Hi, I'd like us to build an air-driven gripper with soft fingers for small robot arms. The buyers are packing and kitting shops that run their own cells and pay for their own repairs. Today they swap hard jaws for every product. I want one gripper that adapts to jars, tubs, blister packs and odd-shaped parts from 20 to 100 mm across, up to 0.5 kg, with the arm accelerating at about 1 g. No finger may press harder than 12 N in its outer half at 5 bar, or the packs dent. Whatever wears must be cheap and quick to change at the cell with hand tools.

It bolts to an ISO 9409-1-50-4-M6 robot flange. Keep it under 175 mm long and 500 g, because the arms are small. The cells are dry and indoors. They have air at 5 bar, sometimes 8, through a two-coil 5/2 valve and two 6 mm tubes. Nothing electric should run to the gripper. It should open or close in 0.2 s, with the speed adjustable, and it must keep hold of the part when the robot stops. We'd also like to try other actuators on the same parts later, starting with a NEMA 17 motor (31 mm hole square).

Plan on 500 a year at a build cost of about €160. We're a small milling and turning shop, and one person does the assembly. There is €12,000 for outside tooling, which buys a couple of simple tools and nothing with moving slides.

**Design reasoning**

## What the grip has to do

With the gripper pointing down and the arm accelerating upward at 1 g, a 0.5 kg part pulls with 0.5 × 19.6 = 9.8 N. Friction has to carry that. I assume a coefficient of 0.5 for rubber on dry packaging. The 12 N limit on each finger caps the force from the other side, so the actuator has a narrow window. The length limit governs the actuator's shape, and the repair bill governs how the fingers are built.

## Fingers that adapt

| Option | Result |
|---|---|
| Hard parallel jaws | 20 to 100 mm needs 40 mm of travel per jaw, and the jaws still don't follow odd shapes |
| Inflated rubber fingers | They adapt, but one cut scraps the finger and stops the cell |
| Flexible triangular frames, swung by a linkage | They bow round the part and hold no air, so a nick doesn't stop them. Chosen |

Each finger is two thin beams joined by ribs. When the part pushes on the inner beam, the frame curls round it.

## Three fingers or four, and which cylinder

One central cylinder pulls a four-armed spider toward the flange. Short links then swing the fingers inward. Pulling uses the rod side of the piston: 264 mm² × 0.5 MPa = 132 N. I allow about 15 N for seals, an estimate still to be tested, which leaves 117 N, or 29 N a finger.

Two cases settle the choice:

- **Hold:** the faces stand parallel on a 30 mm part, 60 mm from the pivot. The linkage arm is 14.2 mm, so the torque is 0.415 N m. The part's own drag takes back 0.05 N m. The rest over 57.5 mm gives 6.35 N a finger, and 4 × 6.35 × 0.5 = 12.7 N of hold.
- **Dent:** the fingers are wide open, and all of them touch the part at half their length. The force is 29.25 × 15.2 / 44.8 = 9.9 N.

| Option | Hold (need 9.8 N) | Dent (limit 12 N) |
|---|---|---|
| Bore 16, rod 6 | 7 N, fails | passes |
| **Bore 20, rod 8, four fingers** | 12.7 N | 9.9 N |
| Bore 20, three fingers | passes | 13 N, fails |
| Bore 25, rod 10 | passes | 16 N, fails |

The lever on the finger carrier is 14.4 mm by the same test. At 10 mm the hold drops to about 8 N, and at 20 mm the dent force rises to about 14 N.

## Fitting it into 175 mm

The stack is flange 5.5, cylinder 34.5, base plate 4, pivot 24 above the plate, and about 91 from pivot to tip: 159 mm at most. Any cylinder body longer than about 50 mm would break the limit. That rules out round cylinders with a threaded nose and leaves a compact square one, 20 × 15.

The piston uses 11 mm of its 15 mm stroke. From wide open, 9.4 mm brings the empty fingertips together after 36.5° of swing. Another 1.6 mm bends the fingers against each other, and then the spider lands on four small screws. Without these stops the spider would go on for another 2.5 mm, down to the base plate, and bend the fingers further. The links lean between 12.5° and 19.5° from the rod, so they never pass over centre.

## Hinges that don't run on threads

Each finger sits between two side plates 18 mm apart, which swing on a post. The pivot is a shouldered 4.95 mm stainless pin in a reamed 5 mm eye. The link turns on a 4.95 mm sleeve clamped by an M3 screw. If one finger alone jams while opening at 8 bar, its link takes the whole push: 251 / cos 19.5° = 266 N. Over 4.95 × 17.7 mm that is 3 MPa, and a quarter of it when four fingers share the load, so I start with greased plain bearings and no bushes. How long the aluminium eyes last has to be tested.

The link's other end turns on a 2.95 mm pin that slips through reamed 3 mm holes in link and spider. Its head and a clip keep it in. Two flats on the head sit in a slot in the link, so the pin turns only in the spider's lug and doesn't wear the link's thinner cheeks. A pressed pin would have to be driven out for every hinge repair. In the spider's 6 mm lug the same jam gives 266 / (2.95 × 6) = 15 MPa, and under 4 MPa when four fingers share the load.

## Pieces, materials and processes

| Piece | Material | Process | Why, at 500 gripper sets |
|---|---|---|---|
| Flange | 6061 | turned, then milled | round, with slots and sunk holes |
| Base plate | 6061, 4 mm | laser-cut, small holes drilled | flat outline, no tool |
| Post, link | 6061 | milled from bar, reamed | bosses and bore come from one bar |
| Spider | 6061 | milled from plate, cross-reamed | needs a socket for the rod's flats |
| Side plate | 5052, 2 mm | laser-cut, pivot hole reamed | 4,000 a year; milling them would cost more |
| Pivot pin, spider pin, link sleeve | stainless 303 | turned; two flats milled on the spider pin's head | our own lathe work |
| Finger | TPU | injection moulded | 2,000 a year; at about an hour each, printing would take 2,000 machine hours |
| Pad | silicone | compression moulded | grips and wears, so it is separate |

The tooling money goes on the finger and pad moulds. Every window in the finger runs straight across its width, so its mould opens in the middle plane and needs no slides. The pad's mould is a loose core between a tread plate and two cheeks.

## Bought parts and air

We buy the cylinder, two elbow flow controllers (M5 to 6 mm tube), a pilot-operated check valve with a hand release, a tee for its pilot, clips, screws, locknuts and the spacers in the finger roots. The controllers throttle the outgoing air, which makes the speed adjustable at the gripper. The tube by the flange opens the fingers and the one by the base plate closes them. There are no cables.

The check valve comes loose in the box. It goes into the closing tube, strapped to the arm close to the flange, with its pilot on a tee in the opening tube. Without it the grip relaxes when the air is lost. With it the air stays in the cylinder until the opening tube has pressure or someone presses the hand release.

## Assembly and repair

1. Fit the stop screws to the base plate, the plate to the cylinder, and the spider to the rod.
2. Stack each carrier flat in a nest: plate, screws, pin and sleeve, post and link, padded finger, second plate, nuts.
3. Lower each carrier on, screw its post from below, slide in the spider pin and push on its clip from the middle of the gripper.
4. Add the flange, then the controllers.

The link and root nuts take 0.6 N m above their inserts' drag, because sleeves stand under them. The tie screw beside the pivot has none, so its nut goes only a sixth of a turn past home. Full torque would bend the plates.

A worn pad pulls off by hand. A torn finger slides out after two screws, and the hinge stays together. For a worn post or link, a ready-stacked spare carrier goes on with one pin, its clip and two post screws. On the port side, the controller by the base plate has to come off first, to let the key in. A worn spider comes off after all four carriers. For a worn cylinder, the gripper comes off the robot, and then the controllers, the two flange screws, the spider screw and the two plate screws come out; the carriers stay on the base plate.

Air can stay trapped, so before any repair shut off the supply, hold the check valve's hand release down, and switch the 5/2 valve back and forth until the fingers stop moving.

## Check against the brief

| Target | Verdict |
|---|---|
| ISO 9409-1-50-4-M6 | Bolt circle met. There is no pilot or dowel, and the fourth screw fits only before the controllers, so three normally hold it. With the controllers fitted at the robot, all four do. The buyers have to be asked whether screws alone locate it well enough; if not, the flange needs a pilot and a dowel hole |
| Under 175 mm | Met as modelled: 159 mm; to be checked again with the finger guides |
| Under 500 g | Met as modelled, on an estimate of 400 g; to be weighed with the finger guides. The check valve rides on the arm, not on the gripper |
| 20 to 100 mm parts | Opening met: 14 to 126 mm at the tips. At 60 mm from the pivot it is 96 mm, so the largest parts fit only the outer 25 mm. How well the fingers follow tubs, blister packs and odd shapes has to be tested |
| 0.5 kg at 1 g | Met by calculation for parts up to about 40 mm at friction 0.5, or 70 mm at 0.8, gripped 60 mm from the pivot with the gripper pointing down; other poses are to be tested. Missed at the very tips, where the longer lever leaves 8.4 N of hold at friction 0.5. Missed on larger parts too if the faces stay straight, because they lean outward and push the part off. How much the curling finger recovers is to be tested. Each finger must run straight in and out on a ball guide, its tip leaning slightly inward, so that it stops pushing the part off and presses equally hard wherever it touches. The guides add cost, and have 16 mm of length and less than 100 g to fit into |
| 12 N a finger | Met by calculation when all four fingers press equally: 9.9 N; to be measured. Missed on a part that only two fingers touch: up to 20 N each. There the air has to be turned down to about 3 bar, which lowers the payload. Linkage and bore must be resized to press with 20 to 24 N in all at every opening: at most 12 N on each of two fingers, and 20 × 0.5 = 10 N of hold. That is barely above the 9.8 N needed, and friction and seal drag are estimates, so both limits have to be tested |
| 0.2 s | Not shown: 11 mm at an assumed 100 mm/s is 0.11 s, without valve and tube delays; to be timed and set on test |
| 8 bar, 6 mm tubes, nothing electric | Met: cylinder and controllers are rated 10 bar, and there is no cable. The check valve has to be bought with the same rating. At 8 bar a finger presses with up to 16.6 N even when all four share the load, so those cells need a regulator set to 5 bar |
| Keeps hold at a stop | Met only while air stays behind the valve, which needs a check valve ahead of the robot's dump valve. If that air is lost too, the pilot-operated check valve in the closing tube traps what is in the cylinder; how long that holds has to be tested. A tube torn off between this valve and the gripper still lets the part go; to prevent that, the valve must sit on the closing port itself |
| Quick, cheap repair | Quick for the pad (by hand), the finger (two screws) and the hinges (a ready-stacked spare carrier, on one clipped pin and two screws). Missed for the spider: its lugs wear on the pins, and all four carriers have to come off to change it. Its lugs must become separate pieces, screwed to the hub. Spares are not costed, and have to be before release |
| Other actuators | Mounting holes met in part: two of the four on the 31 mm square in the base plate, and slots in the flange for other cylinders; the motor drive is still to be designed, and whether two screws hold the motor worked out |
| €160, and €12,000 of tooling | Not costed: parts, moulds and one person's assembly hours still have to be priced. The bought cylinder, laser-cut plates, plain bearings and slide-free finger mould serve it; four ball guides and another valve work against it |

Two more weak spots stay open until the buyers have been asked. Hinge clearances of 0.2 mm in total, on a 14.4 mm lever, give about 1.2 mm of play at a fingertip; closer pin fits would cut it. And nothing on the gripper reports whether it holds a part; if the robot must know, the cell needs a light barrier.

The model that follows still has the single pivots, the one-piece spider, and the bore and linkage that press too hard on two fingers. Please don't release it before the finger guides, the separate lugs and the resized force are in and tested, and the check valve has been tested with them.

design.py (build123d, millimetres) builds the pieces and their assembly, and ends with product, the parts list, where each made piece names the folder of its shop programs. Its other words: bodies: what moves as one, the first standing still; joins: how the copies of a body hold; joints: a tree, each at 0 in the pose drawn; stops: copies that meet at the end of a range; loops: pins that close a linkage; cables: drawn only; order: each copy with the way it comes from, and how far; show: about six seconds of the product at work; stands: false if it is held, hung or bolted down; mounted: what a wall, door or bench holds; flexes: a piece that bends as the hinge; yearly: how many are made in a year; spec: the ratings, loads, sizes and flows of such a product; drives: what moves each axis; tools: tool points with their payload.

FILE: design.py
"""Pneumatic fin-ray gripper, four-finger version.

A compact cylinder draws a spider toward the flange; forked links swing the finger carriers inward on their posts.
z runs from the flange face toward the fingertips, and the ports face -y.
Post, link, side plate, finger and pad are drawn in the finger's plane: x outward, y toward the tip, z across.
"""

from functools import cache
from math import asin, atan2, ceil, cos, degrees, floor, hypot, radians, sin, sqrt, tan

from build123d import *


# Shop standards
EDGE = 0.3  # edge break and lead-in
DRILL_POINT = 140
PITCH = {2.5: 0.45, 3: 0.5, 4: 0.7, 5: 0.8}
TAP_DRILL = {2.5: 2.05, 3: 2.5, 4: 3.3, 5: 4.2}
CLEAR = {3: 3.2, 4: 4.5, 5: 5.5, 6: 6.6}
TAP_RUN_OUT = 3  # pitches of drilled hole under a blind thread
PIN_BORE, PIN_D = 3, 2.95  # the spider pin slips through reamed holes, greased

# Flange: the bolt circle of ISO 9409-1-50-4-M6, without its pilot and dowel
FLANGE_D, FLANGE_T, FLANGE_HOLE = 63, 5.5, 8
BOLT_CIRCLE, BOLT_SINK_D, BOLT_SINK = 50, 11, 3.3  # button heads ISO 7380 M6 lie flush
SLOT_SINK_W, SLOT_SINK = 10, 3
SLOT_SQUARES = {-45: (24, 28), 45: (20, 28)}  # diagonal: the cylinders' hole squares that its slots span

# Cylinder: a bought SDA 20 x 15; heights from its rear face
BORE, STROKE, ROD_D = 20, 15, 8
BODY_W, BODY_L, BODY_CORNER, BODY_R = 34, 34.5, 2.7, 0.5
PORT_RIB_W, PORT_RIB_H = 11, 2
PORT_GROOVE_W, SIDE_GROOVE_W, GROOVE_DEPTH, GROOVE_R = 3.6, 6.5, 3, 1
MOUNT_SQUARE, PORT_HEIGHTS = 24, (5.5, 25.5)
MOUNT_THREAD, PORT_THREAD, PORT_DEPTH = 10, 5, 6.5
PASSAGE_D, PASSAGE_HEIGHTS = 1.5, (6, 26.5)  # clear of the piston at both ends of the stroke
COVER_D, COVER_SINK, CLIP_BORE, CLIP_T = 21, 2, 18, 1  # each cover lies sunk behind a circlip
NOSE_D, NOSE_PROUD = 12, 2.5
REAR_WALL, PISTON_T, BUMPER_D, BUMPER_T, SLIDE_PLAY = 5, 4.5, 14, 1.5, 0.05
ROD_OUT = 5.5  # drawn right in, the rod stands so far out of the body
ROD_THREAD, ROD_FLATS, ROD_FLAT_L = 8.5, 6, 3.2

# Base plate and posts
FINGERS = 4
PLATE_T, PLATE_HOLE, PLATE_R, ARM_R = 4, 22, 2.5, 0.8
PLATE_SQUARE, MOTOR_SQUARE = 42, 31  # NEMA 17, for the electric version
STOP_RADIUS, STOP_HEAD = 14, 2.5
PIVOT_RADIUS, PIVOT_HEIGHT = 35.5, 24
POST_T, POST_W, POST_SCREW_PITCH = 8, 13.5, 7.5
POST_HEAD_R, POST_THREAD = 3, 7
RELIEF_D, RELIEF_DEPTH, RELIEF_DROP = 6, 0.9, 3.1  # the tie screw swings into this hollow as the finger opens

# Spider and links
SPIDER_T, HUB_D, HUB_R = 8, 20, 3
LUG_RADIUS, LUG_W, LUG_END, LUG_R = 18, 6, 3.5, 3
SOCKET_DEPTH, SOCKET_PLAY, SOCKET_R = 3, 0.1, 1.5  # takes the rod's flats
LINK_L, LINK_T, LINK_W = 14, 7, POST_W
FORK_W, FORK_DEPTH = 6.4, 7.6
PIN_HEAD_D, PIN_HEAD_T, PIN_PLAY, PIN_END = 6, 1, 0.1, 1
PIN_FLATS, PIN_SLOT = 4, 1  # the head's flats sit in a slot so deep in the link
PIN_GROOVE_D, PIN_GROOVE_W, PIN_CLIP_D, PIN_CLIP_T, PIN_CLIP_MOUTH = 1.9, 0.54, 4.5, 0.5, 1.5

# Carrier: places from the pivot
OPEN_ANGLE = 15.5
SIDE_T = 2
LINK_EYE, EYE_R = (-14.4, 1.3), 4.9
TIE_HOLE = (6, -1)
FINGER_SEAT = (-2.9, 6)
SIDE_TOP, SIDE_HEEL, SIDE_FOOT, SIDE_NOTCH = 18.2, 4, -5.2, -2.2
FOOT_SPAN, NOTCH_FROM, SIDE_R = (-1.2, 7.4), -5.4, 3

# Carrier hinges: the side plates are clamped on a shouldered pin and a sleeve, which turn in the eyes of post and link
BOSS_D, END_PLAY = 7, 0.3
BOSS_ROOM = 6  # the edge break of post and link stops so far short of the eye
EYE_BORE, JOURNAL_D = 5, 4.95  # greased
SHOULDER_EDGE, SLEEVE_BORE = 0.2, 3.1
STUB_HOLE, STUB_D = 3, 2.96  # the pivot pin's ends, a slip fit in the side plates
ROOT_SLEEVE_D, ROOT_SEAT_D = 4.5, 4.3  # tight in the finger, these sleeves take the root screws' pull

# Finger: heights from its sole
FINGER_L, FINGER_DEPTH, FINGER_W = 83, 30.5, 18
WEDGE_ANGLE, NARROW_ANGLE, DRAFT = 9, 2.5, 0.5
BEAM_T, ROOT_H, TIP_T = 1.5, 12, 2.5
RIB_PITCH, RIB_COUNT, RIB_T = 10, 5, 2.2
NECK_T, NECK_L, NECK_RAMP, NECK_R = 1.1, 4, 0.7, 0.4
ROOT_HOLE_H, ROOT_HOLE_PITCH = 7.2, 5.8
SOLE_T, CORE_H, CORE_W, CORE_PITCH = 1.8, 2.8, 7.5, 9  # windows that keep the root's walls even
CORE_PIN_D, CORE_PIN_H, CORE_PIN_PITCH = 1.8, 10.3, 5.7  # and holes that do the same above the screws
DOT_PITCH, DOT_ROWS, DOT_FROM, DOT_R, DOT_H = 2.8, 5, 3, 0.7, 0.2

# Pad
PAD_FROM, PAD_T, PAD_SIDE, PAD_LIP = 15, 1.8, 1.3, 0.8
CAP_FROM, CAP_T, CAP_R, CAP_EDGE_R = 72.5, 1.5, 2.2, 0.8
SEAM_W, SEAM_H = 0.4, 0.1  # the mould's seam down the back of the cap
PAD_GRIP = 0.15  # a side: the pad is stretched over the finger
TAB_L, TAB_T = 4, 2.2
TAB_SLIT = 1  # the tabs of a pair stand apart by a blade of the mould
GRIP_HEIGHT = 54  # where the grip is rated, 60 from the pivot
TREAD_PITCH, TREAD_W, TREAD_DEPTH, TREAD_DRAFT = 5.2, 2.8, 0.5, 25

# Flow controller: heights from the port face, lengths from the stud
STUD_THREAD, STUD_D, STUD_BORE, STUD_HEX = 3.5, 6.5, 2, 8
BANJO_D, BANJO_FROM, BANJO_TO, HEX_TO, LOCK_TO = 10.4, 1.2, 11.5, 14.5, 16.3
CROWN_D, CROWN_H, LOCK_D = 7.6, 0.7, 7
NEEDLE_D, KNOB_D, KNOB_FROM, KNOB_TO = 3, 5.4, 20.8, 24.3
TUBE_D, TUBE_HEIGHT, TUBE_TILT = 6, 7, 6
NECK_D, BARREL_D, BARREL_FROM, BARREL_TO = 9.8, 12.2, 8.3, 17.6
BAND_D, BAND_FROM, BAND_TO = 10.4, 5.8, 7.9
NEST_D, NEST_L, SLEEVE_IN = 9.4, 4, 3  # the room for the collar and the tube's grip
COLLAR_D, COLLAR_TO, SLEEVE_D, RELEASE_FROM, RELEASE_TO = 11.6, 18.9, 8, 20.3, 21.9
COLLAR_GROOVE_D, COLLAR_GROOVE_W = 11.2, 0.3

# Sizes that follow
PORT_FACE = BODY_W / 2 + PORT_RIB_H
MOUNT_HOLES = [(MOUNT_SQUARE / 2, -MOUNT_SQUARE / 2), (-MOUNT_SQUARE / 2, MOUNT_SQUARE / 2)]
CHAMBER_L = STROKE + PISTON_T + 2 * BUMPER_T
ROD_L = BODY_L + ROD_OUT - REAR_WALL
PLATE_Z = FLANGE_T + BODY_L
POST_Z = PLATE_Z + PLATE_T
PIVOT_Z = POST_Z + PIVOT_HEIGHT
ARM_REACH = PIVOT_RADIUS + POST_T / 2
RELIEF_AT = (POST_T / 2 - RELIEF_DEPTH + RELIEF_D / 2, -RELIEF_DROP)
CARRIER_W = FINGER_W + 2 * SIDE_T
EYE_W = FINGER_W - END_PLAY
CLIP_SEAT = -LINK_W / 2 - PIN_PLAY - PIN_GROOVE_W  # the outer wall of the spider pin's groove
ROOT_HOLES = [((k - 1.5) * ROOT_HOLE_PITCH, ROOT_HOLE_H) for k in range(4)]
SIDE_HOLES = [(x + FINGER_SEAT[0], y + FINGER_SEAT[1]) for x, y in ROOT_HOLES]
RIB_HEIGHTS = [ROOT_H + k * RIB_PITCH for k in range(RIB_COUNT + 2)]  # with the root's top and the tip's floor
ARM_ANGLES = [k * 360 / FINGERS for k in range(FINGERS)]
ON_BASE = (Align.CENTER, Align.CENTER, Align.MIN)


def half_depth(y):
    """From the finger's middle to the outside of a beam."""
    return FINGER_DEPTH / 2 - y * tan(radians(WEDGE_ANGLE))


def half_width(y):
    """From the finger's middle to its side, above the root."""
    return FINGER_W / 2 - (y - ROOT_H) * tan(radians(NARROW_ANGLE))


def swung(point, angle):
    """Radius and height of a point of the carrier, with the finger leaning outward by angle."""
    (x, y), a = point, radians(angle)
    return PIVOT_RADIUS + x * cos(a) + y * sin(a), PIVOT_Z - x * sin(a) + y * cos(a)


def link_lean(angle):
    return degrees(asin((swung(LINK_EYE, angle)[0] - LUG_RADIUS) / LINK_L))


def lug_height(angle):
    return swung(LINK_EYE, angle)[1] - LINK_L * cos(radians(link_lean(angle)))


def shut_angle():
    """The lean at which neighbouring pads meet at their tips."""
    x, y = FINGER_SEAT[0] - half_depth(FINGER_L) - PAD_T, FINGER_SEAT[1] + FINGER_L
    radius = (half_width(FINGER_L) + PAD_SIDE) / tan(radians(180 / FINGERS))
    return degrees(asin((radius - PIVOT_RADIUS) / hypot(x, y)) - atan2(x, y))


def lean_at(way_in):
    """The fingers' lean after the piston has come in so far."""
    return min((tenth / 10 for tenth in range(-300, 300)), key=lambda angle: abs(LUG_Z - lug_height(angle) - way_in))


def around(*points):
    """Points given on the arm along +x, repeated on every arm."""
    return [tuple(Vector(p).rotate(Axis.Z, a))[:2] for a in ARM_ANGLES for p in points]


def drilled_depth(size, thread):
    """Depth of the tap drill's full diameter under a blind thread."""
    return thread + TAP_RUN_OUT * PITCH[size]


def point_length(d):
    return d / 2 / tan(radians(DRILL_POINT / 2))


LUG_Z = lug_height(OPEN_ANGLE)
SPIDER_Z = LUG_Z - SPIDER_T / 2
ROD_Z = SPIDER_Z + SOCKET_DEPTH - ROD_L
WIDE = round(ROD_Z - (FLANGE_T + REAR_WALL + STROKE), 2)  # the piston's way out to the end of its stroke, negative
TOUCH = round(LUG_Z - lug_height(shut_angle()), 2)  # its way in until the empty fingers meet
TRAVEL = round(SPIDER_Z - POST_Z - STOP_HEAD, 2)  # and on to the stop screws, while the fingers yield
POST_HOLES = around((PIVOT_RADIUS, -POST_SCREW_PITCH / 2), (PIVOT_RADIUS, POST_SCREW_PITCH / 2))
STOP_HOLES = around((STOP_RADIUS, 0))
MOTOR_HOLES = [(MOTOR_SQUARE / 2, MOTOR_SQUARE / 2), (-MOTOR_SQUARE / 2, -MOTOR_SQUARE / 2)]


# ---------------------------------------------------------------- features that several pieces share


def section(*corners):
    """A half section for revolving about z, from (radius, height) corners."""
    with BuildSketch(Plane.XZ) as half:
        with BuildLine():
            Polyline(*corners, close=True)
        make_face()
    return half.sketch


@cache
def tapped_hole(size, thread):
    """A blind tapped hole, down from z = 0."""
    core, deep = TAP_DRILL[size] / 2, drilled_depth(size, thread)
    with BuildPart() as hole:
        revolve(section((0, 0), (size / 2, 0), (size / 2, -thread), (core, -thread), (core, -deep), (0, -deep - point_length(2 * core))), Axis.Z)
    return hole.part


def rims(builder, d, *heights):
    """The round edges of that diameter at those heights."""
    circles = builder.edges().filter_by(GeomType.CIRCLE)
    return [e for e in circles if abs(2 * e.radius - d) < 1e-4 and any(abs(e.center().Z - z) < 1e-4 for z in heights)]


def outlines(builder):
    """The outer edges of the lowest and the highest face."""
    faces = builder.faces().filter_by(Plane.XY).sort_by(Axis.Z)
    return faces[0].outer_wire().edges() + faces[-1].outer_wire().edges()


def groove(outer_d, root_d, z, width):
    """Cuts a ring groove into the part that is being built."""
    revolve(section((root_d / 2, z), (outer_d / 2, z), (outer_d / 2, z + width), (root_d / 2, z + width)), Axis.Z, mode=Mode.SUBTRACT)


def hinge_bar(profile, width, eye):
    """The body of a post or a link, with a boss on each side of its eye at that height."""
    with BuildPart() as bar:
        extrude(profile, width / 2, both=True)
        chamfer(outlines(bar), EDGE)
        with BuildSketch():
            add(profile)
            split(bisect_by=Plane.ZX.offset(eye - BOSS_ROOM))
        extrude(amount=width / 2, both=True)
        with Locations((0, eye)):
            Cylinder(BOSS_D / 2, EYE_W)
            Hole(EYE_BORE / 2)
        chamfer(rims(bar, EYE_BORE, -EYE_W / 2, EYE_W / 2), EDGE)
    return bar.part


# ---------------------------------------------------------------- flange and cylinder


def flange_slots():
    """Inner and outer centre of each slot."""
    return [
        [(side / sqrt(2) * cos(radians(angle + turn)), side / sqrt(2) * sin(radians(angle + turn))) for side in squares]
        for angle, squares in SLOT_SQUARES.items()
        for turn in (0, 180)
    ]


def make_flange():
    with BuildPart() as flange:
        Cylinder(FLANGE_D / 2, FLANGE_T, align=ON_BASE)
        Hole(FLANGE_HOLE / 2)
        with Locations((0, 0, FLANGE_T)), PolarLocations(BOLT_CIRCLE / 2, 4):
            CounterBoreHole(CLEAR[6] / 2, BOLT_SINK_D / 2, BOLT_SINK)
        for width, depth in ((CLEAR[5], FLANGE_T), (SLOT_SINK_W, SLOT_SINK)):
            with BuildSketch():
                for inner, outer in flange_slots():
                    SlotArc(Edge.make_line(inner, outer), width)
            extrude(amount=depth, mode=Mode.SUBTRACT)
        chamfer(rims(flange, FLANGE_D, 0, FLANGE_T) + rims(flange, FLANGE_HOLE, 0, FLANGE_T) + rims(flange, CLEAR[6], 0), EDGE)
    return flange.part


def body_profile():
    """The extruded section: a square with cut corners, a port rib and five switch grooves."""
    with BuildSketch() as profile:
        Rectangle(BODY_W, BODY_W)
        chamfer(profile.vertices(), BODY_CORNER)
        with Locations((0, -BODY_W / 2)):
            Rectangle(PORT_RIB_W, 2 * PORT_RIB_H)
            with GridLocations(PORT_RIB_W + PORT_GROOVE_W, 0, 2, 1):
                RectangleRounded(PORT_GROOVE_W, 2 * GROOVE_DEPTH, GROOVE_R, mode=Mode.SUBTRACT)
        with PolarLocations(BODY_W / 2, 3, angular_range=270):
            RectangleRounded(2 * GROOVE_DEPTH, SIDE_GROOVE_W, GROOVE_R, mode=Mode.SUBTRACT)
        fillet([v for v in profile.vertices() if max(abs(v.X), abs(v.Y)) > BODY_W / 2 - 1e-4], BODY_R)
    return profile.sketch


def make_cylinder_body():
    """The fixed part of the bought cylinder, with its covers and circlips."""
    with BuildPart() as body:
        extrude(body_profile(), BODY_L)
        for end in (Plane.YX, Plane.XY.offset(BODY_L)):
            with Locations(end):
                CounterBoreHole(CLIP_BORE / 2, COVER_D / 2, COVER_SINK - CLIP_T, COVER_SINK)
            with BuildSketch(end), Locations(*MOUNT_HOLES):
                Circle(5 / 2)
            extrude(amount=-MOUNT_THREAD, mode=Mode.SUBTRACT)
        with Locations(*MOUNT_HOLES):
            Hole(TAP_DRILL[5] / 2)
        with Locations((0, 0, BODY_L - COVER_SINK)):
            Cylinder(NOSE_D / 2, COVER_SINK + NOSE_PROUD, align=ON_BASE)
        chamfer(rims(body, NOSE_D, BODY_L + NOSE_PROUD), EDGE)
        with Locations((0, 0, REAR_WALL)):
            Cylinder(BORE / 2, CHAMBER_L, align=ON_BASE, mode=Mode.SUBTRACT)
            Cylinder((ROD_D + SLIDE_PLAY) / 2, BODY_L, align=ON_BASE, mode=Mode.SUBTRACT)
        # Ports: M5 x 0.8
        for d, depth, heights in ((5, PORT_THREAD, PORT_HEIGHTS), (TAP_DRILL[5], PORT_DEPTH, PORT_HEIGHTS), (PASSAGE_D, PORT_FACE - ROD_D, PASSAGE_HEIGHTS)):
            with BuildSketch(Plane.XZ.offset(PORT_FACE)), Locations(*[(0, z) for z in heights]):
                Circle(d / 2)
            extrude(amount=-depth, mode=Mode.SUBTRACT)
    return body.part


def make_piston_rod():
    """The moving part of the bought cylinder: the rod, with the piston between its bumpers."""
    with BuildPart() as rod:
        Cylinder(ROD_D / 2, ROD_L, align=ON_BASE)
        Cylinder(BUMPER_D / 2, PISTON_T + 2 * BUMPER_T, align=ON_BASE)
        with Locations((0, 0, BUMPER_T)):
            Cylinder((BORE - SLIDE_PLAY) / 2, PISTON_T, align=ON_BASE)
        chamfer(rims(rod, ROD_D, ROD_L), EDGE)
        with Locations((0, 0, ROD_L)):
            add(tapped_hole(4, ROD_THREAD), mode=Mode.SUBTRACT)
        with BuildSketch(Plane.XY.offset(ROD_L)), GridLocations(0, ROD_FLATS + ROD_D, 1, 2):
            Rectangle(ROD_D, ROD_D)
        extrude(amount=-ROD_FLAT_L, mode=Mode.SUBTRACT)
    return rod.part


# ---------------------------------------------------------------- base plate, posts and linkage


def plate_profile():
    with BuildSketch() as profile:
        Rectangle(PLATE_SQUARE, PLATE_SQUARE)
        with PolarLocations(ARM_REACH / 2, FINGERS):
            Rectangle(ARM_REACH, POST_W)
        fillet([v for v in profile.vertices() if hypot(v.X, v.Y) < ARM_REACH], PLATE_R)
        fillet([v for v in profile.vertices() if hypot(v.X, v.Y) > ARM_REACH], ARM_R)
    return profile.sketch


def make_base_plate():
    with BuildPart() as plate:
        extrude(plate_profile(), PLATE_T)
        Hole(PLATE_HOLE / 2)
        with Locations(*MOUNT_HOLES):
            Hole(CLEAR[5] / 2)
        with Locations(*POST_HOLES, *MOTOR_HOLES):
            Hole(CLEAR[3] / 2)
        with Locations(*STOP_HOLES):
            Hole(2.5 / 2)
    return plate.part


def post_profile():
    """The pivot is the origin."""
    with BuildSketch() as profile:
        with Locations((0, -PIVOT_HEIGHT)):
            Rectangle(POST_T, PIVOT_HEIGHT + POST_T / 2, align=(Align.CENTER, Align.MIN))
        fillet(profile.vertices().group_by(Axis.Y)[-1], POST_HEAD_R)
    return profile.sketch


def make_post():
    with BuildPart() as post:
        add(hinge_bar(post_profile(), POST_W, 0))
        with Locations(RELIEF_AT):
            Hole(RELIEF_D / 2)
        with Locations(Plane.XZ.offset(PIVOT_HEIGHT)), GridLocations(0, POST_SCREW_PITCH, 1, 2):
            add(tapped_hole(3, POST_THREAD), mode=Mode.SUBTRACT)
    return post.part


def spider_profile():
    with BuildSketch() as profile:
        Circle(HUB_D / 2)
        with PolarLocations((LUG_RADIUS + LUG_END) / 2, FINGERS):
            Rectangle(LUG_RADIUS + LUG_END, LUG_W)
        fillet([v for v in profile.vertices() if abs(hypot(v.X, v.Y) - HUB_D / 2) < 1e-4], HUB_R)
    return profile.sketch


def socket_profile():
    with BuildSketch() as profile:
        RectangleRounded(ROD_D + SOCKET_PLAY, ROD_FLATS + SOCKET_PLAY, SOCKET_R)
    return profile.sketch


def make_spider():
    with BuildPart() as spider:
        extrude(spider_profile(), SPIDER_T)
        fillet([e for e in spider.edges().group_by(Axis.Z)[0] if hypot(e.center().X, e.center().Y) > LUG_RADIUS], LUG_R)
        extrude(socket_profile(), SOCKET_DEPTH, mode=Mode.SUBTRACT)
        Hole(CLEAR[4] / 2)
        chamfer(spider.faces().sort_by(Axis.Z)[0].inner_wires()[0].edges(), EDGE)
        with Locations((0, 0, SPIDER_T / 2)), PolarLocations(LUG_RADIUS, FINGERS), Locations(Plane.XZ.offset(LUG_W / 2)):
            CounterSinkHole(PIN_BORE / 2, PIN_BORE / 2 + EDGE, LUG_W, 90)
    return spider.part


def link_profile():
    """The spider pin is the origin."""
    with BuildSketch() as profile:
        SlotCenterPoint((0, LINK_L / 2), (0, 0), LINK_T)
    return profile.sketch


def make_link():
    with BuildPart() as link:
        add(hinge_bar(link_profile(), LINK_W, LINK_L))
        with BuildSketch(Plane.XY.offset(LINK_W / 2)):
            SlotCenterPoint((0, -LINK_T), (0, PIN_HEAD_D / 2), PIN_FLATS + SOCKET_PLAY)
        extrude(amount=-PIN_SLOT, mode=Mode.SUBTRACT)
        Hole(PIN_BORE / 2)
        chamfer(rims(link, PIN_BORE, -LINK_W / 2, LINK_W / 2 - PIN_SLOT), EDGE)
        with BuildSketch(Plane.YZ):
            SlotOverall(2 * FORK_DEPTH, FORK_W)
        extrude(amount=LINK_T, both=True, mode=Mode.SUBTRACT)
    return link.part


def side_profile():
    """Flush with both beams of the finger; the pivot is the origin."""
    def beam(side, y):
        return FINGER_SEAT[0] + side * half_depth(y - FINGER_SEAT[1]), y

    with BuildSketch() as profile:
        Polygon(
            beam(1, SIDE_TOP), beam(-1, SIDE_TOP), beam(-1, LINK_EYE[1]), (LINK_EYE[0], SIDE_NOTCH), (NOTCH_FROM, SIDE_NOTCH),
            (FOOT_SPAN[0], SIDE_FOOT), (FOOT_SPAN[1], SIDE_FOOT), beam(1, SIDE_HEEL), align=None,
        )
        with Locations(LINK_EYE):
            Circle(EYE_R)
        fillet([v for v in profile.vertices() if v.Y < SIDE_TOP - 1], SIDE_R)
        fillet(profile.vertices().group_by(Axis.Y)[-1], ARM_R)
    return profile.sketch


def make_side_plate():
    with BuildPart() as plate:
        extrude(side_profile(), SIDE_T)
        Hole(STUB_HOLE / 2)
        with Locations(LINK_EYE, TIE_HOLE, *SIDE_HOLES):
            Hole(CLEAR[3] / 2)
    return plate.part


def make_spider_pin():
    """Its head and its clip keep it in the link, the head's flats keep it from turning there, and the spider's lug turns on it."""
    r, core, head = PIN_D / 2, PIN_GROOVE_D / 2, PIN_HEAD_D / 2
    end, neck = CLIP_SEAT - PIN_END, LINK_W / 2 - PIN_SLOT + PIN_PLAY
    top = neck + PIN_HEAD_T
    with BuildPart() as pin:
        revolve(section(
            (0, end), (r - EDGE, end), (r, end + EDGE), (r, CLIP_SEAT), (core, CLIP_SEAT), (core, CLIP_SEAT + PIN_GROOVE_W), (r, CLIP_SEAT + PIN_GROOVE_W),
            (r, neck), (head, neck), (head, top - EDGE), (head - EDGE, top), (0, top),
        ), Axis.Z)
        with BuildSketch(Plane.XY.offset(top)), GridLocations(PIN_FLATS + PIN_HEAD_D, 0, 2, 1):
            Rectangle(PIN_HEAD_D, PIN_HEAD_D)
        extrude(amount=-PIN_HEAD_T, mode=Mode.SUBTRACT)
    return pin.part


def make_pivot_pin():
    """Its shoulders keep the side plates apart against the tie screw beside it, and shut it in between them."""
    with BuildPart() as pin:
        Cylinder(JOURNAL_D / 2, FINGER_W)
        Cylinder(STUB_D / 2, CARRIER_W)
        chamfer(rims(pin, JOURNAL_D, -FINGER_W / 2, FINGER_W / 2), SHOULDER_EDGE)
        chamfer(rims(pin, STUB_D, -CARRIER_W / 2, CARRIER_W / 2), EDGE)
    return pin.part


def make_link_sleeve():
    """The link screw clamps it between the side plates, and the link turns on it."""
    with BuildPart() as sleeve:
        Cylinder(JOURNAL_D / 2, FINGER_W)
        Hole(SLEEVE_BORE / 2)
        chamfer(sleeve.edges().filter_by(GeomType.CIRCLE), SHOULDER_EDGE)
    return sleeve.part


# ---------------------------------------------------------------- finger and pad


def wedge(y0, y1, more=0.0):
    """Corners of the finger's outline between two heights, grown by more on each side."""
    a, b = half_depth(y0) + more, half_depth(y1) + more
    return (-a, y0), (a, y0), (b, y1), (-b, y1)


def strip(y0, y1, behind):
    """Corners of a strip from the pad's face to a little behind the gripping beam."""
    return (-half_depth(y0) - PAD_T, y0), (BEAM_T + behind - half_depth(y0), y0), (BEAM_T + behind - half_depth(y1), y1), (-half_depth(y1) - PAD_T, y1)


@cache
def narrowing(more=0.0):
    """The finger's width along its length, grown by more on each side."""
    root, tip = half_width(-ROOT_H) + more, half_width(2 * FINGER_L) + more
    with BuildPart() as taper:
        with BuildSketch(Plane.YZ):
            Polygon((-ROOT_H, -root), (2 * FINGER_L, -tip), (2 * FINGER_L, tip), (-ROOT_H, root), align=None)
        extrude(amount=FINGER_DEPTH, both=True)
    return taper.part


def rib_middles(*heights):
    """A rib is stiff in its middle and hinges on a neck at each beam; the shortest are all neck."""
    with BuildSketch() as middles:
        for y in heights:
            reach = half_depth(y) - BEAM_T - NECK_L
            if reach > NECK_RAMP:
                half = [(reach, y - NECK_T / 2), (reach, y + NECK_T / 2), (reach - NECK_RAMP, y + RIB_T / 2), (NECK_RAMP - reach, y + RIB_T / 2)]
                Polygon(*half, *[(-u, 2 * y - v) for u, v in half], align=None)
    return middles.sketch


def finger_windows():
    """The cells between the ribs, and the holes of the root."""
    with BuildSketch() as windows:
        Polygon(*wedge(ROOT_H, FINGER_L - TIP_T, -BEAM_T), align=None)
        with Locations(*[(0, y) for y in RIB_HEIGHTS]):
            Rectangle(FINGER_DEPTH, NECK_T, mode=Mode.SUBTRACT)
        fillet(windows.vertices(), NECK_R)
        add(rib_middles(*RIB_HEIGHTS), mode=Mode.SUBTRACT)
        with Locations((0, SOLE_T + CORE_H / 2)), GridLocations(CORE_PITCH, 0, 3, 1):
            RectangleRounded(CORE_W, CORE_H, NECK_R)
        with Locations(*ROOT_HOLES[::3]):
            Circle(ROOT_SEAT_D / 2 + BEAM_T, mode=Mode.SUBTRACT)
        with Locations((0, CORE_PIN_H)), GridLocations(CORE_PIN_PITCH, 0, 5, 1):
            Circle(CORE_PIN_D / 2)
        with Locations(*ROOT_HOLES[1:3]):
            Circle(CLEAR[3] / 2)
        with Locations(*ROOT_HOLES[::3]):
            Circle(ROOT_SEAT_D / 2)
    return windows.sketch


def grip_face(proud, y):
    """The plane of the gripping beam's face, or one that stands proud of it, with its origin at height y."""
    a = radians(WEDGE_ANGLE)
    return Plane((-half_depth(y) - proud, y, 0), x_dir=(0, 0, 1), z_dir=(-cos(a), sin(a), 0))


@cache
def make_finger():
    with BuildPart() as finger:
        with BuildSketch() as frame:
            Polygon(*wedge(0, FINGER_L), align=None)
            fillet(frame.vertices(), NECK_R)
            add(rib_middles(NECK_T / 2))  # the sole is thicker in its middle too
            add(finger_windows(), mode=Mode.SUBTRACT)
        extrude(amount=FINGER_W / 2)
        draft(finger.faces().filter_by(Plane.XY, reverse=True), Plane.XY, DRAFT)
        mirror(about=Plane.XY)
        add(narrowing(), mode=Mode.INTERSECT)
        with Locations(grip_face(0, DOT_FROM + (DOT_ROWS - 1) * DOT_PITCH / 2).offset(DOT_H - DOT_R)):
            with GridLocations(DOT_PITCH, DOT_PITCH, DOT_ROWS, DOT_ROWS):
                Sphere(DOT_R)
    return finger.part


def pad_profile():
    """A sole on the gripping beam, a tab in each cell and a cap over the tip."""
    top = FINGER_L + CAP_T
    with BuildSketch() as profile:
        Polygon((-half_depth(CAP_FROM) - PAD_T, CAP_FROM), *wedge(CAP_FROM, top, CAP_T)[1:3], (-half_depth(top) - PAD_T, top), align=None)
        face_corner, back_corner = profile.vertices().group_by(Axis.Y)[-1].sort_by(Axis.X)
        fillet(back_corner, CAP_R)
        fillet(face_corner, CAP_EDGE_R)
        Polygon(*strip(PAD_FROM, CAP_FROM, PAD_LIP), align=None)
        for k in range(RIB_COUNT + 1):
            Polygon(*strip(PAD_FROM + k * RIB_PITCH, PAD_FROM + k * RIB_PITCH + TAB_L, TAB_T), align=None)
        chamfer(profile.vertices().sort_by(Axis.X)[0], CAP_T)
    return profile.sketch


@cache
def pad_room():
    """What the finger takes up in the pad, with the slit between each pair of tabs."""
    with BuildPart() as room:
        with BuildSketch():
            Polygon(*wedge(0, FINGER_L), align=None)
            for k in range(RIB_COUNT + 1):
                y0, y1 = PAD_FROM + k * RIB_PITCH, PAD_FROM + k * RIB_PITCH + TAB_L
                Polygon(strip(y0, y1, 0)[1], *strip(y0, y1, TAB_T)[1:3], strip(y0, y1, 0)[2], align=None, mode=Mode.SUBTRACT)
        extrude(amount=FINGER_W, both=True)
        add(narrowing(-PAD_GRIP), mode=Mode.INTERSECT)
        with BuildSketch():
            Polygon(*wedge(0, CAP_FROM), align=None)
        extrude(amount=TAB_SLIT / 2, both=True)
    return room.part


@cache
def tread():
    """The diamond recesses of the pad's face."""
    rows = int((FINGER_L - PAD_FROM) / TREAD_PITCH)
    with BuildPart() as recesses:
        with BuildSketch(grip_face(PAD_T, (PAD_FROM + CAP_T + FINGER_L) / 2)):
            for across, along in ((3, rows), (4, rows - 1)):
                with GridLocations(TREAD_PITCH, TREAD_PITCH, across, along):
                    Rectangle(TREAD_W, TREAD_W, rotation=45)
        extrude(amount=-TREAD_DEPTH, taper=TREAD_DRAFT)
    return recesses.part


def cap_seam():
    """A fine ridge up the back of the cap and round its corner."""
    with BuildSketch() as seam:
        Polygon(*wedge(CAP_FROM, FINGER_L + CAP_T + SEAM_H, CAP_T + SEAM_H), align=None)
        fillet(seam.vertices().group_by(Axis.Y)[-1].sort_by(Axis.X)[-1], CAP_R + SEAM_H)
        split(bisect_by=Plane.YZ)
    return seam.sketch


@cache
def make_pad():
    with BuildPart() as pad:
        extrude(pad_profile(), FINGER_W, both=True)
        add(narrowing(PAD_SIDE), mode=Mode.INTERSECT)
        fillet([e for e in pad.edges() if e.center().X > 0 and abs(e.center().Z) > 1 and CAP_FROM + 1 < e.center().Y < FINGER_L - 1], CAP_EDGE_R)
        extrude(cap_seam(), SEAM_W / 2, both=True)
        add(pad_room(), mode=Mode.SUBTRACT)
        add(tread(), mode=Mode.SUBTRACT)
    return pad.part


# ---------------------------------------------------------------- bought parts


def hex_socket(across, top, depth):
    with BuildSketch(Plane.XY.offset(top)) as socket:
        RegularPolygon(across / 2, 6, major_radius=False)
    extrude(socket.sketch, -depth, mode=Mode.SUBTRACT)


def shank(size, length):
    """Corners of a screw's shank, from its tip to its head."""
    lead = 0.12 * size
    return (0, -length), (size / 2 - lead, -length), (size / 2, lead - length), (size / 2, 0)


@cache
def make_button_screw(size, length):
    """ISO 7380."""
    head, high, key = 1.9 * size, 0.55 * size, {3: 2, 4: 2.5, 5: 3}[size]
    with BuildPart() as screw:
        with BuildSketch(Plane.XZ):
            with BuildLine():
                Polyline((0.39 * size, high), (0, high), *shank(size, length), (head / 2, 0), (head / 2, 0.15 * high))
                RadiusArc((0.39 * size, high), (head / 2, 0.15 * high), size)
            make_face()
        revolve(axis=Axis.Z)
        hex_socket(key, high, 0.6 * high)
    return screw.part


def make_stop_screw():
    """ISO 4762 M2.5 x 3."""
    with BuildPart() as screw:
        revolve(section(*shank(2.5, 3), (2.25, 0), (2.25, STOP_HEAD - 0.25), (2, STOP_HEAD), (0, STOP_HEAD)), Axis.Z)
        hex_socket(2, STOP_HEAD, 1.3)
    return screw.part


def make_locknut():
    """ISO 10511 M3."""
    with BuildPart() as nut:
        with BuildSketch():
            RegularPolygon(5.5 / 2, 6, major_radius=False)
        extrude(amount=4)
        revolve(section((1.5, 0), (2.75, 0), (3.2, 0.35), (3.2, 2.05), (2.75, 2.4), (2.6, 2.4), (2.6, 3.4), (2.2, 4), (1.5, 4)), Axis.Z, mode=Mode.INTERSECT)
    return nut.part


def make_pin_clip():
    """DIN 6799, simplified: its mouth, toward +x, is narrower than its seat and snaps over the pin's core."""
    with BuildPart() as clip:
        with BuildSketch():
            Circle(PIN_CLIP_D / 2)
            Circle(PIN_GROOVE_D / 2, mode=Mode.SUBTRACT)
            SlotCenterPoint((PIN_CLIP_D, 0), (0, 0), PIN_CLIP_MOUTH, mode=Mode.SUBTRACT)
        extrude(amount=PIN_CLIP_T)
    return clip.part


def make_root_sleeve():
    """A round spacer for M3."""
    with BuildPart() as sleeve:
        Cylinder(ROOT_SLEEVE_D / 2, FINGER_W)
        Hole(CLEAR[3] / 2)
    return sleeve.part


def make_controller_stud():
    """Hollow, with its sealing collar, a gallery for the air, and a hexagon with a round crown."""
    r, gallery = STUD_D / 2, (TUBE_HEIGHT - 2, TUBE_HEIGHT + 2)
    with BuildPart() as stud:
        revolve(section(
            (0, -STUD_THREAD), (2.5, -STUD_THREAD), (2.5, 0), (STUD_HEX / 2, 0), (STUD_HEX / 2, BANJO_FROM), (r, BANJO_FROM),
            (r, gallery[0]), (2.5, gallery[0]), (2.5, gallery[1]), (r, gallery[1]), (r, BANJO_TO), (0, BANJO_TO),
        ), Axis.Z)
        with BuildSketch(Plane.XY.offset(BANJO_TO)):
            RegularPolygon(STUD_HEX / 2, 6, major_radius=False)
        extrude(amount=HEX_TO - BANJO_TO)
        crown = HEX_TO - CROWN_H
        revolve(section((CROWN_D / 2, HEX_TO), (CROWN_D / 2, crown), (STUD_HEX, crown - 2), (STUD_HEX, HEX_TO)), Axis.Z, mode=Mode.SUBTRACT)
        with Locations((0, 0, HEX_TO)):
            CounterBoreHole(STUD_BORE / 2, NEEDLE_D / 2, HEX_TO - gallery[0] + 1)
        with Locations(Plane.YZ.shift_origin((0, 0, TUBE_HEIGHT))):
            Hole(STUD_BORE / 2)
    return stud.part


def make_controller_needle():
    r, knob = NEEDLE_D / 2, KNOB_D / 2
    with BuildPart() as needle:
        revolve(section(
            (0, TUBE_HEIGHT - 2), (0.2, TUBE_HEIGHT - 2), (0.6, TUBE_HEIGHT + 2), (r, TUBE_HEIGHT + 2),
            (r, KNOB_FROM), (knob, KNOB_FROM), (knob, KNOB_TO - EDGE), (knob - EDGE, KNOB_TO), (0, KNOB_TO),
        ), Axis.Z)
    return needle.part


def make_controller_locknut():
    with BuildPart() as nut:
        Cylinder(LOCK_D / 2, LOCK_TO - HEX_TO, align=ON_BASE)
        Hole(NEEDLE_D / 2)
        chamfer(rims(nut, LOCK_D, 0, LOCK_TO - HEX_TO), EDGE)
    return nut.part


def make_controller_body():
    """The swivel and the barrel of the tube socket, which runs along z; the stud crosses it along y."""
    neck, band, barrel, nest = NECK_D / 2, BAND_D / 2, BARREL_D / 2, BARREL_TO - NEST_L
    with BuildPart() as body:
        revolve(section(
            (0, 0), (neck, 0), (neck, BAND_FROM), (band, BAND_FROM), (band, BAND_TO), (barrel, BARREL_FROM), (barrel, nest), (COLLAR_D / 2, BARREL_TO), (0, BARREL_TO),
        ), Axis.Z)
        with BuildSketch(Plane.ZX.offset(BANJO_FROM - TUBE_HEIGHT)):
            Circle(BANJO_D / 2)
        extrude(amount=BANJO_TO - BANJO_FROM)
        with Locations(Plane.ZX):
            Hole(STUD_D / 2)
        with Locations((0, 0, BARREL_TO)):
            CounterBoreHole(TUBE_D / 2, NEST_D / 2, NEST_L, BARREL_TO - BANJO_D / 2)
            Hole(TUBE_D / 4, BARREL_TO)
    return body.part


def make_socket_collar():
    with BuildPart() as collar:
        Cylinder(COLLAR_D / 2, COLLAR_TO - BARREL_TO, align=ON_BASE)
        with BuildSketch():
            Circle(NEST_D / 2)
        extrude(amount=-NEST_L / 2)
        Hole(SLEEVE_D / 2)
        groove(COLLAR_D, COLLAR_GROOVE_D, (COLLAR_TO - BARREL_TO - COLLAR_GROOVE_W) / 2, COLLAR_GROOVE_W)
    return collar.part


def make_release_ring():
    """Its bead lies behind the collar."""
    bead, end, plate, top = NEST_D / 2 - 0.2, -SLEEVE_IN, RELEASE_FROM - BARREL_TO, RELEASE_TO - BARREL_TO
    with BuildPart() as ring:
        revolve(section(
            (TUBE_D / 2, end), (SLEEVE_D / 2, end), (bead, -NEST_L / 2), (SLEEVE_D / 2, -NEST_L / 2),
            (SLEEVE_D / 2, plate), (COLLAR_D / 2, plate), (COLLAR_D / 2, top), (TUBE_D / 2, top),
        ), Axis.Z)
        fillet(rims(ring, COLLAR_D, plate, top), 0.5)
    return ring.part


# ---------------------------------------------------------------- places

NUT_SIDES = (-1, 1, 1, -1)  # the side of each carrier, across its finger, on which the nuts sit
FLIP = Rot(180, 0, 0)

planes = [Rot(0, 0, angle) * Rot(90, 0, 0) for angle in ARM_ANGLES]
posts = [plane * Pos(PIVOT_RADIUS, PIVOT_Z) for plane in planes]
links = [plane * Pos(LUG_RADIUS, LUG_Z) * Rot(0, 0, -link_lean(OPEN_ANGLE)) for plane in planes]
carriers = [post * Rot(0, 0, -OPEN_ANGLE) for post in posts]
ports = [Pos(0, -PORT_FACE, FLANGE_T + z) * Rot(90, 0, 0) for z in PORT_HEIGHTS]
sockets = [port * Pos(0, 0, TUBE_HEIGHT) * Rot(0, 0, -90 - TUBE_TILT) * Rot(90, 0, 0) for port in ports]


def across(holes, end):
    """Places on the outside of each carrier at those holes, pointing outward: end 1 for the nuts, -1 for the screw heads."""
    return [
        carrier * Pos(*hole) * (Location() if side * end > 0 else FLIP) * Pos(0, 0, CARRIER_W / 2)
        for carrier, side in zip(carriers, NUT_SIDES)
        for hole in holes
    ]

if __name__ == "__main__":
    post, link, side_plate, finger, pad = make_post(), make_link(), make_side_plate(), make_finger(), make_pad()
    pivot_pin, spider_pin, link_sleeve, root_sleeve = make_pivot_pin(), make_spider_pin(), make_link_sleeve(), make_root_sleeve()
    cross_screw, locknut, stop_screw = make_button_screw(3, 28), make_locknut(), make_stop_screw()
    stud, needle, needle_nut, swivel = make_controller_stud(), make_controller_needle(), make_controller_locknut(), make_controller_body()
    collar, release_ring, pin_clip = make_socket_collar(), make_release_ring(), make_pin_clip()

    assembly = Compound(children=[
        Location() * make_flange(),  # Flange-1
        *[Pos(*hole, SLOT_SINK) * FLIP * make_button_screw(5, 10) for hole in MOUNT_HOLES],  # Flange screw
        Pos(0, 0, FLANGE_T) * make_cylinder_body(),  # Cylinder body-1
        Pos(0, 0, ROD_Z) * make_piston_rod(),  # Piston rod-1
        *[at * stud for at in ports],  # Controller stud
        *[at * needle for at in ports],  # Controller needle
        *[at * Pos(0, 0, HEX_TO) * needle_nut for at in ports],  # Controller locknut
        *[at * swivel for at in sockets],  # Controller body
        *[at * Pos(0, 0, BARREL_TO) * collar for at in sockets],  # Socket collar
        *[at * Pos(0, 0, BARREL_TO) * release_ring for at in sockets],  # Release ring
        Pos(0, 0, PLATE_Z) * make_base_plate(),  # Base plate-1
        *[Pos(*hole, POST_Z) * make_button_screw(5, 12) for hole in MOUNT_HOLES],  # Plate screw
        *[Pos(*hole, POST_Z) * stop_screw for hole in STOP_HOLES],  # Stop screw
        *[at * post for at in posts],  # Post
        *[Pos(*hole, PLATE_Z) * FLIP * make_button_screw(3, 10) for hole in POST_HOLES],  # Post screw
        *[at * pivot_pin for at in carriers],  # Pivot pin
        Pos(0, 0, SPIDER_Z) * make_spider(),  # Spider-1
        Pos(0, 0, SPIDER_Z + SPIDER_T) * make_button_screw(4, 12),  # Spider screw-1
        *[at * link for at in links],  # Link
        *[at * spider_pin for at in links],  # Spider pin
        *[at * Pos(0, 0, CLIP_SEAT) * pin_clip for at in links],  # Pin clip
        *[at * Pos(0, 0, z) * side_plate for at in carriers for z in (-CARRIER_W / 2, FINGER_W / 2)],  # Side plate
        *[at * Pos(*LINK_EYE) * link_sleeve for at in carriers],  # Link sleeve
        *[at * Pos(*hole) * root_sleeve for at in carriers for hole in SIDE_HOLES[::3]],  # Root sleeve
        *[at * cross_screw for at in across([LINK_EYE], -1)],  # Link screw
        *[at * locknut for at in across([LINK_EYE], 1)],  # Link nut
        *[at * cross_screw for at in across([TIE_HOLE], -1)],  # Tie screw
        *[at * locknut for at in across([TIE_HOLE], 1)],  # Tie nut
        *[at * cross_screw for at in across(SIDE_HOLES[::3], -1)],  # Root screw
        *[at * locknut for at in across(SIDE_HOLES[::3], 1)],  # Root nut
        *[at * Pos(*FINGER_SEAT) * finger for at in carriers],  # Finger
        *[at * Pos(*FINGER_SEAT) * pad for at in carriers],  # Pad
    ])


# ---------------------------------------------------------------- product

ALU, SATIN, BRIGHT = "aluminium 6061-T6", "aluminium", "stainless steel"
CYLINDER = "compact air cylinder SDA 20 x 15, double-acting, M4 female rod, M5 ports, 1 MPa"
CONTROLLER = "elbow flow controller, meter-out, M5 to 6 mm tube, 1 MPa"
CONTROLLER_PARTS = ("Controller stud", "Controller needle", "Controller locknut", "Controller body", "Socket collar", "Release ring")
UP, DOWN, ALONG = (0, 0, 1), (0, 0, -1), (0, 1, 0)
EACH = range(1, FINGERS + 1)
SWING = [floor(OPEN_ANGLE - lean_at(WIDE)), ceil(OPEN_ANGLE - lean_at(TRAVEL))]
YIELD = round((shut_angle() - lean_at(TRAVEL)) * (FINGER_SEAT[1] + FINGER_L) / (FINGER_L - ROOT_H), 1)  # of an empty finger, at its root


def point(place, *at):
    return [round(v, 4) for v in (place * Pos(*at)).position]


def way(place, along):
    return [round(v, 6) for v in (place * Pos(*along)).position - place.position]


def thread(male, size, z0, z1):
    return {"male": male, "d": size, "pitch": PITCH[size], "from": [0, 0, z0], "to": [0, 0, z1]}


def tapped(size, start, end):
    return {"male": False, "d": size, "pitch": PITCH[size], "from": start, "to": end}


def pair(name, k=1):
    """The k-th two copies of a piece."""
    return [f"{name}-{2 * k - 1}", f"{name}-{2 * k}"]


def put(copies, along=None, distance=None, place=Location()):
    step = {"put": [copies] if isinstance(copies, str) else copies}
    return step if along is None else {**step, "from": way(place, along), "travel": distance}


def group(name, steps, *way_in):
    """Steps that are done aside, and the step that brings the group in."""
    return [{"group": name, "steps": steps}, put(f"@{name}", *way_in)]


def cross_parts(kind, k):
    """The screws, or the nuts, of carrier k."""
    return [f"Link {kind}-{k}", f"Tie {kind}-{k}", *pair(f"Root {kind}", k)]


def finger_steps(k):
    """A carrier is stacked flat, screw heads down, in a nest that locates post, link and fingertip while its nuts are tightened.

    It then goes onto the gripper as one, with its link over the spider's lug.
    """
    carrier, side = carriers[k - 1], NUT_SIDES[k - 1]
    above, below = (0, 0, side), (0, 0, -side)
    head_plate, nut_plate = pair("Side plate", k)[::side]
    padded = [put(f"Finger-{k}"), put(pair("Root sleeve", k), above, 20, carrier), put(f"Pad-{k}", ALONG, 75, carrier)]
    stack = [
        put(head_plate),
        put(cross_parts("screw", k), below, 30, carrier),
        put([f"Pivot pin-{k}", f"Link sleeve-{k}"], above, 28, carrier),
        put([f"Post-{k}", f"Link-{k}"], above, 28, carrier),
        *group(f"padded finger {k}", padded, above, 28, carrier),
        put(nut_plate, above, 10, carrier),
        put(cross_parts("nut", k), above, 7, carrier),
    ]
    return [
        *group(f"carrier {k}", stack, UP, 24),
        put(pair("Post screw", k), DOWN, 14),
        put(f"Spider pin-{k}", UP, 16, links[k - 1]),
        put(f"Pin clip-{k}", (-1, 0, 0), 5, links[k - 1]),
    ]


GRIP_POINT = point(carriers[0] * Pos(*FINGER_SEAT), -half_depth(GRIP_HEIGHT) - PAD_T, GRIP_HEIGHT, 0)

product = {
    "name": "Pneumatic four-finger fin-ray gripper",
    "yearly": 500,
    "pieces": {
        "Flange": {"folder": "flange", "material": ALU, "finish": SATIN},
        "Base plate": {"folder": "base_plate", "material": ALU, "finish": SATIN},
        "Post": {"folder": "post", "material": ALU, "finish": SATIN},
        "Spider": {"folder": "spider", "material": ALU, "finish": SATIN},
        "Link": {"folder": "link", "material": ALU, "finish": SATIN},
        "Side plate": {"folder": "side_plate", "material": "aluminium 5052-H32", "finish": SATIN},
        "Pivot pin": {"folder": "pivot_pin", "material": "stainless steel 303", "finish": BRIGHT},
        "Link sleeve": {"folder": "link_sleeve", "material": "stainless steel 303", "finish": BRIGHT},
        "Spider pin": {"folder": "spider_pin", "material": "stainless steel 303", "finish": BRIGHT},
        "Finger": {"folder": "finger", "material": "TPU", "finish": "#84e2f8 plastic"},  # 95 Shore A
        "Pad": {"folder": "pad", "material": "silicone", "finish": "#e0221c plastic"},  # 50 Shore A
        "Cylinder body": {"bought": CYLINDER, "material": "aluminium 6063-T6", "finish": SATIN, "grams": 74, "threads": [
            *[tapped(5, [*hole, z0], [*hole, z1]) for hole in MOUNT_HOLES for z0, z1 in ((0, MOUNT_THREAD), (BODY_L, BODY_L - MOUNT_THREAD))],
            *[tapped(5, [0, -PORT_FACE, z], [0, PORT_THREAD - PORT_FACE, z]) for z in PORT_HEIGHTS],
        ]},
        "Piston rod": {"bought": CYLINDER, "material": "steel C45", "finish": "chrome", "grams": 16, "threads": [thread(False, 4, ROD_L, ROD_L - ROD_THREAD)]},
        "Controller stud": {"bought": CONTROLLER, "material": "brass C360", "finish": "nickel", "grams": 4,
                            "threads": [thread(True, 5, 0, -STUD_THREAD), thread(False, NEEDLE_D, TUBE_HEIGHT + 2, HEX_TO)]},
        "Controller needle": {"bought": CONTROLLER, "material": "brass C360", "finish": "nickel", "grams": 1.4, "threads": [thread(True, NEEDLE_D, TUBE_HEIGHT + 2, KNOB_FROM)]},
        "Controller locknut": {"bought": CONTROLLER, "material": "brass C360", "finish": "nickel", "grams": 0.5, "threads": [thread(False, NEEDLE_D, 0, LOCK_TO - HEX_TO)]},
        "Controller body": {"bought": CONTROLLER, "material": "PBT-GF30", "finish": "black plastic", "grams": 2},
        "Socket collar": {"bought": CONTROLLER, "material": "brass C360", "finish": "nickel", "grams": 0.6},
        "Release ring": {"bought": CONTROLLER, "material": "acetal (POM)", "finish": "black plastic", "grams": 0.3},
        # Screws in tapped holes are set in medium thread locker
        "Flange screw": {"bought": "ISO7380 M5x10", "finish": BRIGHT},
        "Plate screw": {"bought": "ISO7380 M5x12", "finish": BRIGHT},
        "Post screw": {"bought": "ISO7380 M3x10", "finish": BRIGHT},
        "Spider screw": {"bought": "ISO7380 M4x12", "finish": BRIGHT},
        "Stop screw": {"bought": "ISO4762 M2.5x3", "finish": BRIGHT},
        # Above their inserts' drag, link and root nuts take 0.6 N m on their sleeves.
        # The bare tie screw only keeps the plates on the pivot pin's shoulders: its nut goes a sixth of a turn past home
        **{f"{name} screw": {"bought": "ISO7380 M3x28", "finish": BRIGHT} for name in ("Link", "Tie", "Root")},
        **{f"{name} nut": {"bought": "ISO10511 M3", "finish": BRIGHT} for name in ("Link", "Tie", "Root")},
        "Pin clip": {"bought": "retaining clip DIN 6799 - 1.9", "material": "stainless steel 420", "finish": BRIGHT, "grams": 0.04},
        "Root sleeve": {"bought": "round spacer for M3, 4.5 x 3.2 x 18", "material": ALU, "finish": SATIN, "grams": 0.4},
    },
    "bodies": {
        "frame": ["Flange-1"],
        "piston": ["Piston rod-1", "Spider-1", "Spider screw-1"],
        **{f"link {k}": [f"Link-{k}", f"Spider pin-{k}", f"Pin clip-{k}"] for k in EACH},
        **{f"carrier {k}": [*pair("Side plate", k), f"Pivot pin-{k}", f"Link sleeve-{k}", *pair("Root sleeve", k), *cross_parts("screw", k), *cross_parts("nut", k)]
           for k in EACH},
        **{f"finger {k}": [f"Finger-{k}", f"Pad-{k}"] for k in EACH},
    },
    "joins": [
        *[[collar_copy, body_copy, "press"] for collar_copy, body_copy in zip(pair("Socket collar"), pair("Controller body"))],
        *[[sleeve_copy, f"Finger-{k}", "press"] for k in EACH for sleeve_copy in pair("Root sleeve", k)],
        *[[f"Pin clip-{k}", f"Spider pin-{k}", "snap"] for k in EACH],
        *[[f"Pad-{k}", f"Finger-{k}", "snap"] for k in EACH],  # stretched on, with its tabs hooked behind the beam
    ],
    "joints": [
        {"name": "piston", "type": "slide", "on": "frame", "moves": "piston", "at": [0, 0, ROD_Z], "axis": DOWN, "range": [WIDE, TRAVEL]},
        *[{"name": f"finger {k}", "type": "hinge", "on": "frame", "moves": f"carrier {k}", "at": point(at, 0, 0, 0), "axis": way(at, UP),
           "range": SWING} for k, at in zip(EACH, carriers)],
        *[{"name": f"link {k}", "type": "hinge", "on": "piston", "moves": f"link {k}", "at": point(at, 0, 0, 0), "axis": way(at, UP)} for k, at in zip(EACH, links)],
        *[{"name": f"flexure {k}", "type": "hinge", "on": f"carrier {k}", "moves": f"finger {k}", "at": point(at * Pos(*FINGER_SEAT), 0, ROOT_H, 0), "axis": way(at, DOWN),
           "range": [0, YIELD], "flexes": f"Finger-{k}"} for k, at in zip(EACH, carriers)],
    ],
    "loops": [{"between": [f"link {k}", f"carrier {k}"], "at": point(at, *LINK_EYE, 0), "axis": way(at, UP)} for k, at in zip(EACH, carriers)],
    "stops": [
        {"joint": "piston", "at": WIDE, "between": ["Piston rod-1", "Cylinder body-1"]},
        # With nothing in the grip the fingertips meet first and bend; the stop screws limit how far
        {"joint": "piston", "at": TRAVEL, "between": ["Spider-1", "Stop screw-1"]},
    ],
    # Closing force on the rod side's 264 mm2, at 0.5 and at 0.8 MPa; the seals take about 15 N of it
    "drives": [{"joint": "piston", "by": ["Cylinder body-1", "Piston rod-1"], "rated": 132, "peak": 211, "speed": 100, "brake": False}],
    # Supply: air at 0.15 to 0.8 MPa from the host robot's two-coil 5/2 valve, fed through a check valve ahead of the host's dump valve.
    # A stop cuts both coils: the valve keeps its state, and the air behind it keeps the grip. Two 6 mm tubes end in the controllers'
    # sockets: the one by the flange opens the fingers, the one by the base plate closes them. There is nothing electric on the gripper.
    # A pilot-operated check valve with a hand release sits in the closing tube, on the arm, and traps the cylinder's air if the supply is lost.
    "cables": [],
    "order": [
        put(["Cylinder body-1", "Piston rod-1"]),
        *group("base", [put("Base plate-1"), put([f"Stop screw-{k}" for k in EACH], UP, 8)], UP, 26),
        put(pair("Plate screw"), UP, 16),
        put("Spider-1", UP, 8),
        put("Spider screw-1", UP, 16),
        *[step for k in EACH for step in finger_steps(k)],
        put("Flange-1", DOWN, 10),
        put(pair("Flange screw"), DOWN, 16),
        *[put([f"{name}-{k}" for name in CONTROLLER_PARTS], UP, 8, at) for k, at in enumerate(ports, 1)],
    ],
    "show": [
        {"move": {"piston": WIDE}, "seconds": 0.5},
        {"move": {"piston": TOUCH}, "seconds": 1.5},
        {"move": {"piston": TRAVEL, **{f"flexure {k}": YIELD for k in EACH}}, "seconds": 0.6},
        {"move": {"piston": TOUCH, **{f"flexure {k}": 0 for k in EACH}}, "seconds": 0.6},
        {"move": {"piston": WIDE}, "seconds": 1.3},
        {"move": {"piston": TOUCH}, "seconds": 0.8},
        {"move": {"piston": 0}, "seconds": 0.7},
    ],
    "tools": [{"on": "Pad-1", "at": GRIP_POINT, "payload_kg": 0.5}],
    "spec": {
        "size": [None, None, 157],
        "grams": 400,
        "mates": [["Flange-1", "PCD 50"]],
        "work": [{"drive": "piston", "by": "fluid", "out": "finger 1", "travel": 43, "newtons": 420, "rated": 132}],
        "loads": [{"in": "Cylinder body-1", "bar": 8}],
        "flows": [
            {"of": "air", "bar": 8, "in": point(at, 0, 0, BARREL_TO), "out": [0, -BORE / 2 + 1, FLANGE_T + z], "bore": 1}
            for at, z in zip(sockets, PASSAGE_HEIGHTS)
        ],
    },
    "stands": False,
    # Three button screws ISO 7380 M6 x 10 hold the flange to the robot; an L key reaches them under the base plate, with the controllers in place.
    # The fourth hole lies under both controllers, and takes a screw only where these are fitted afterwards.
    "mounted": ["Flange-1"],
}
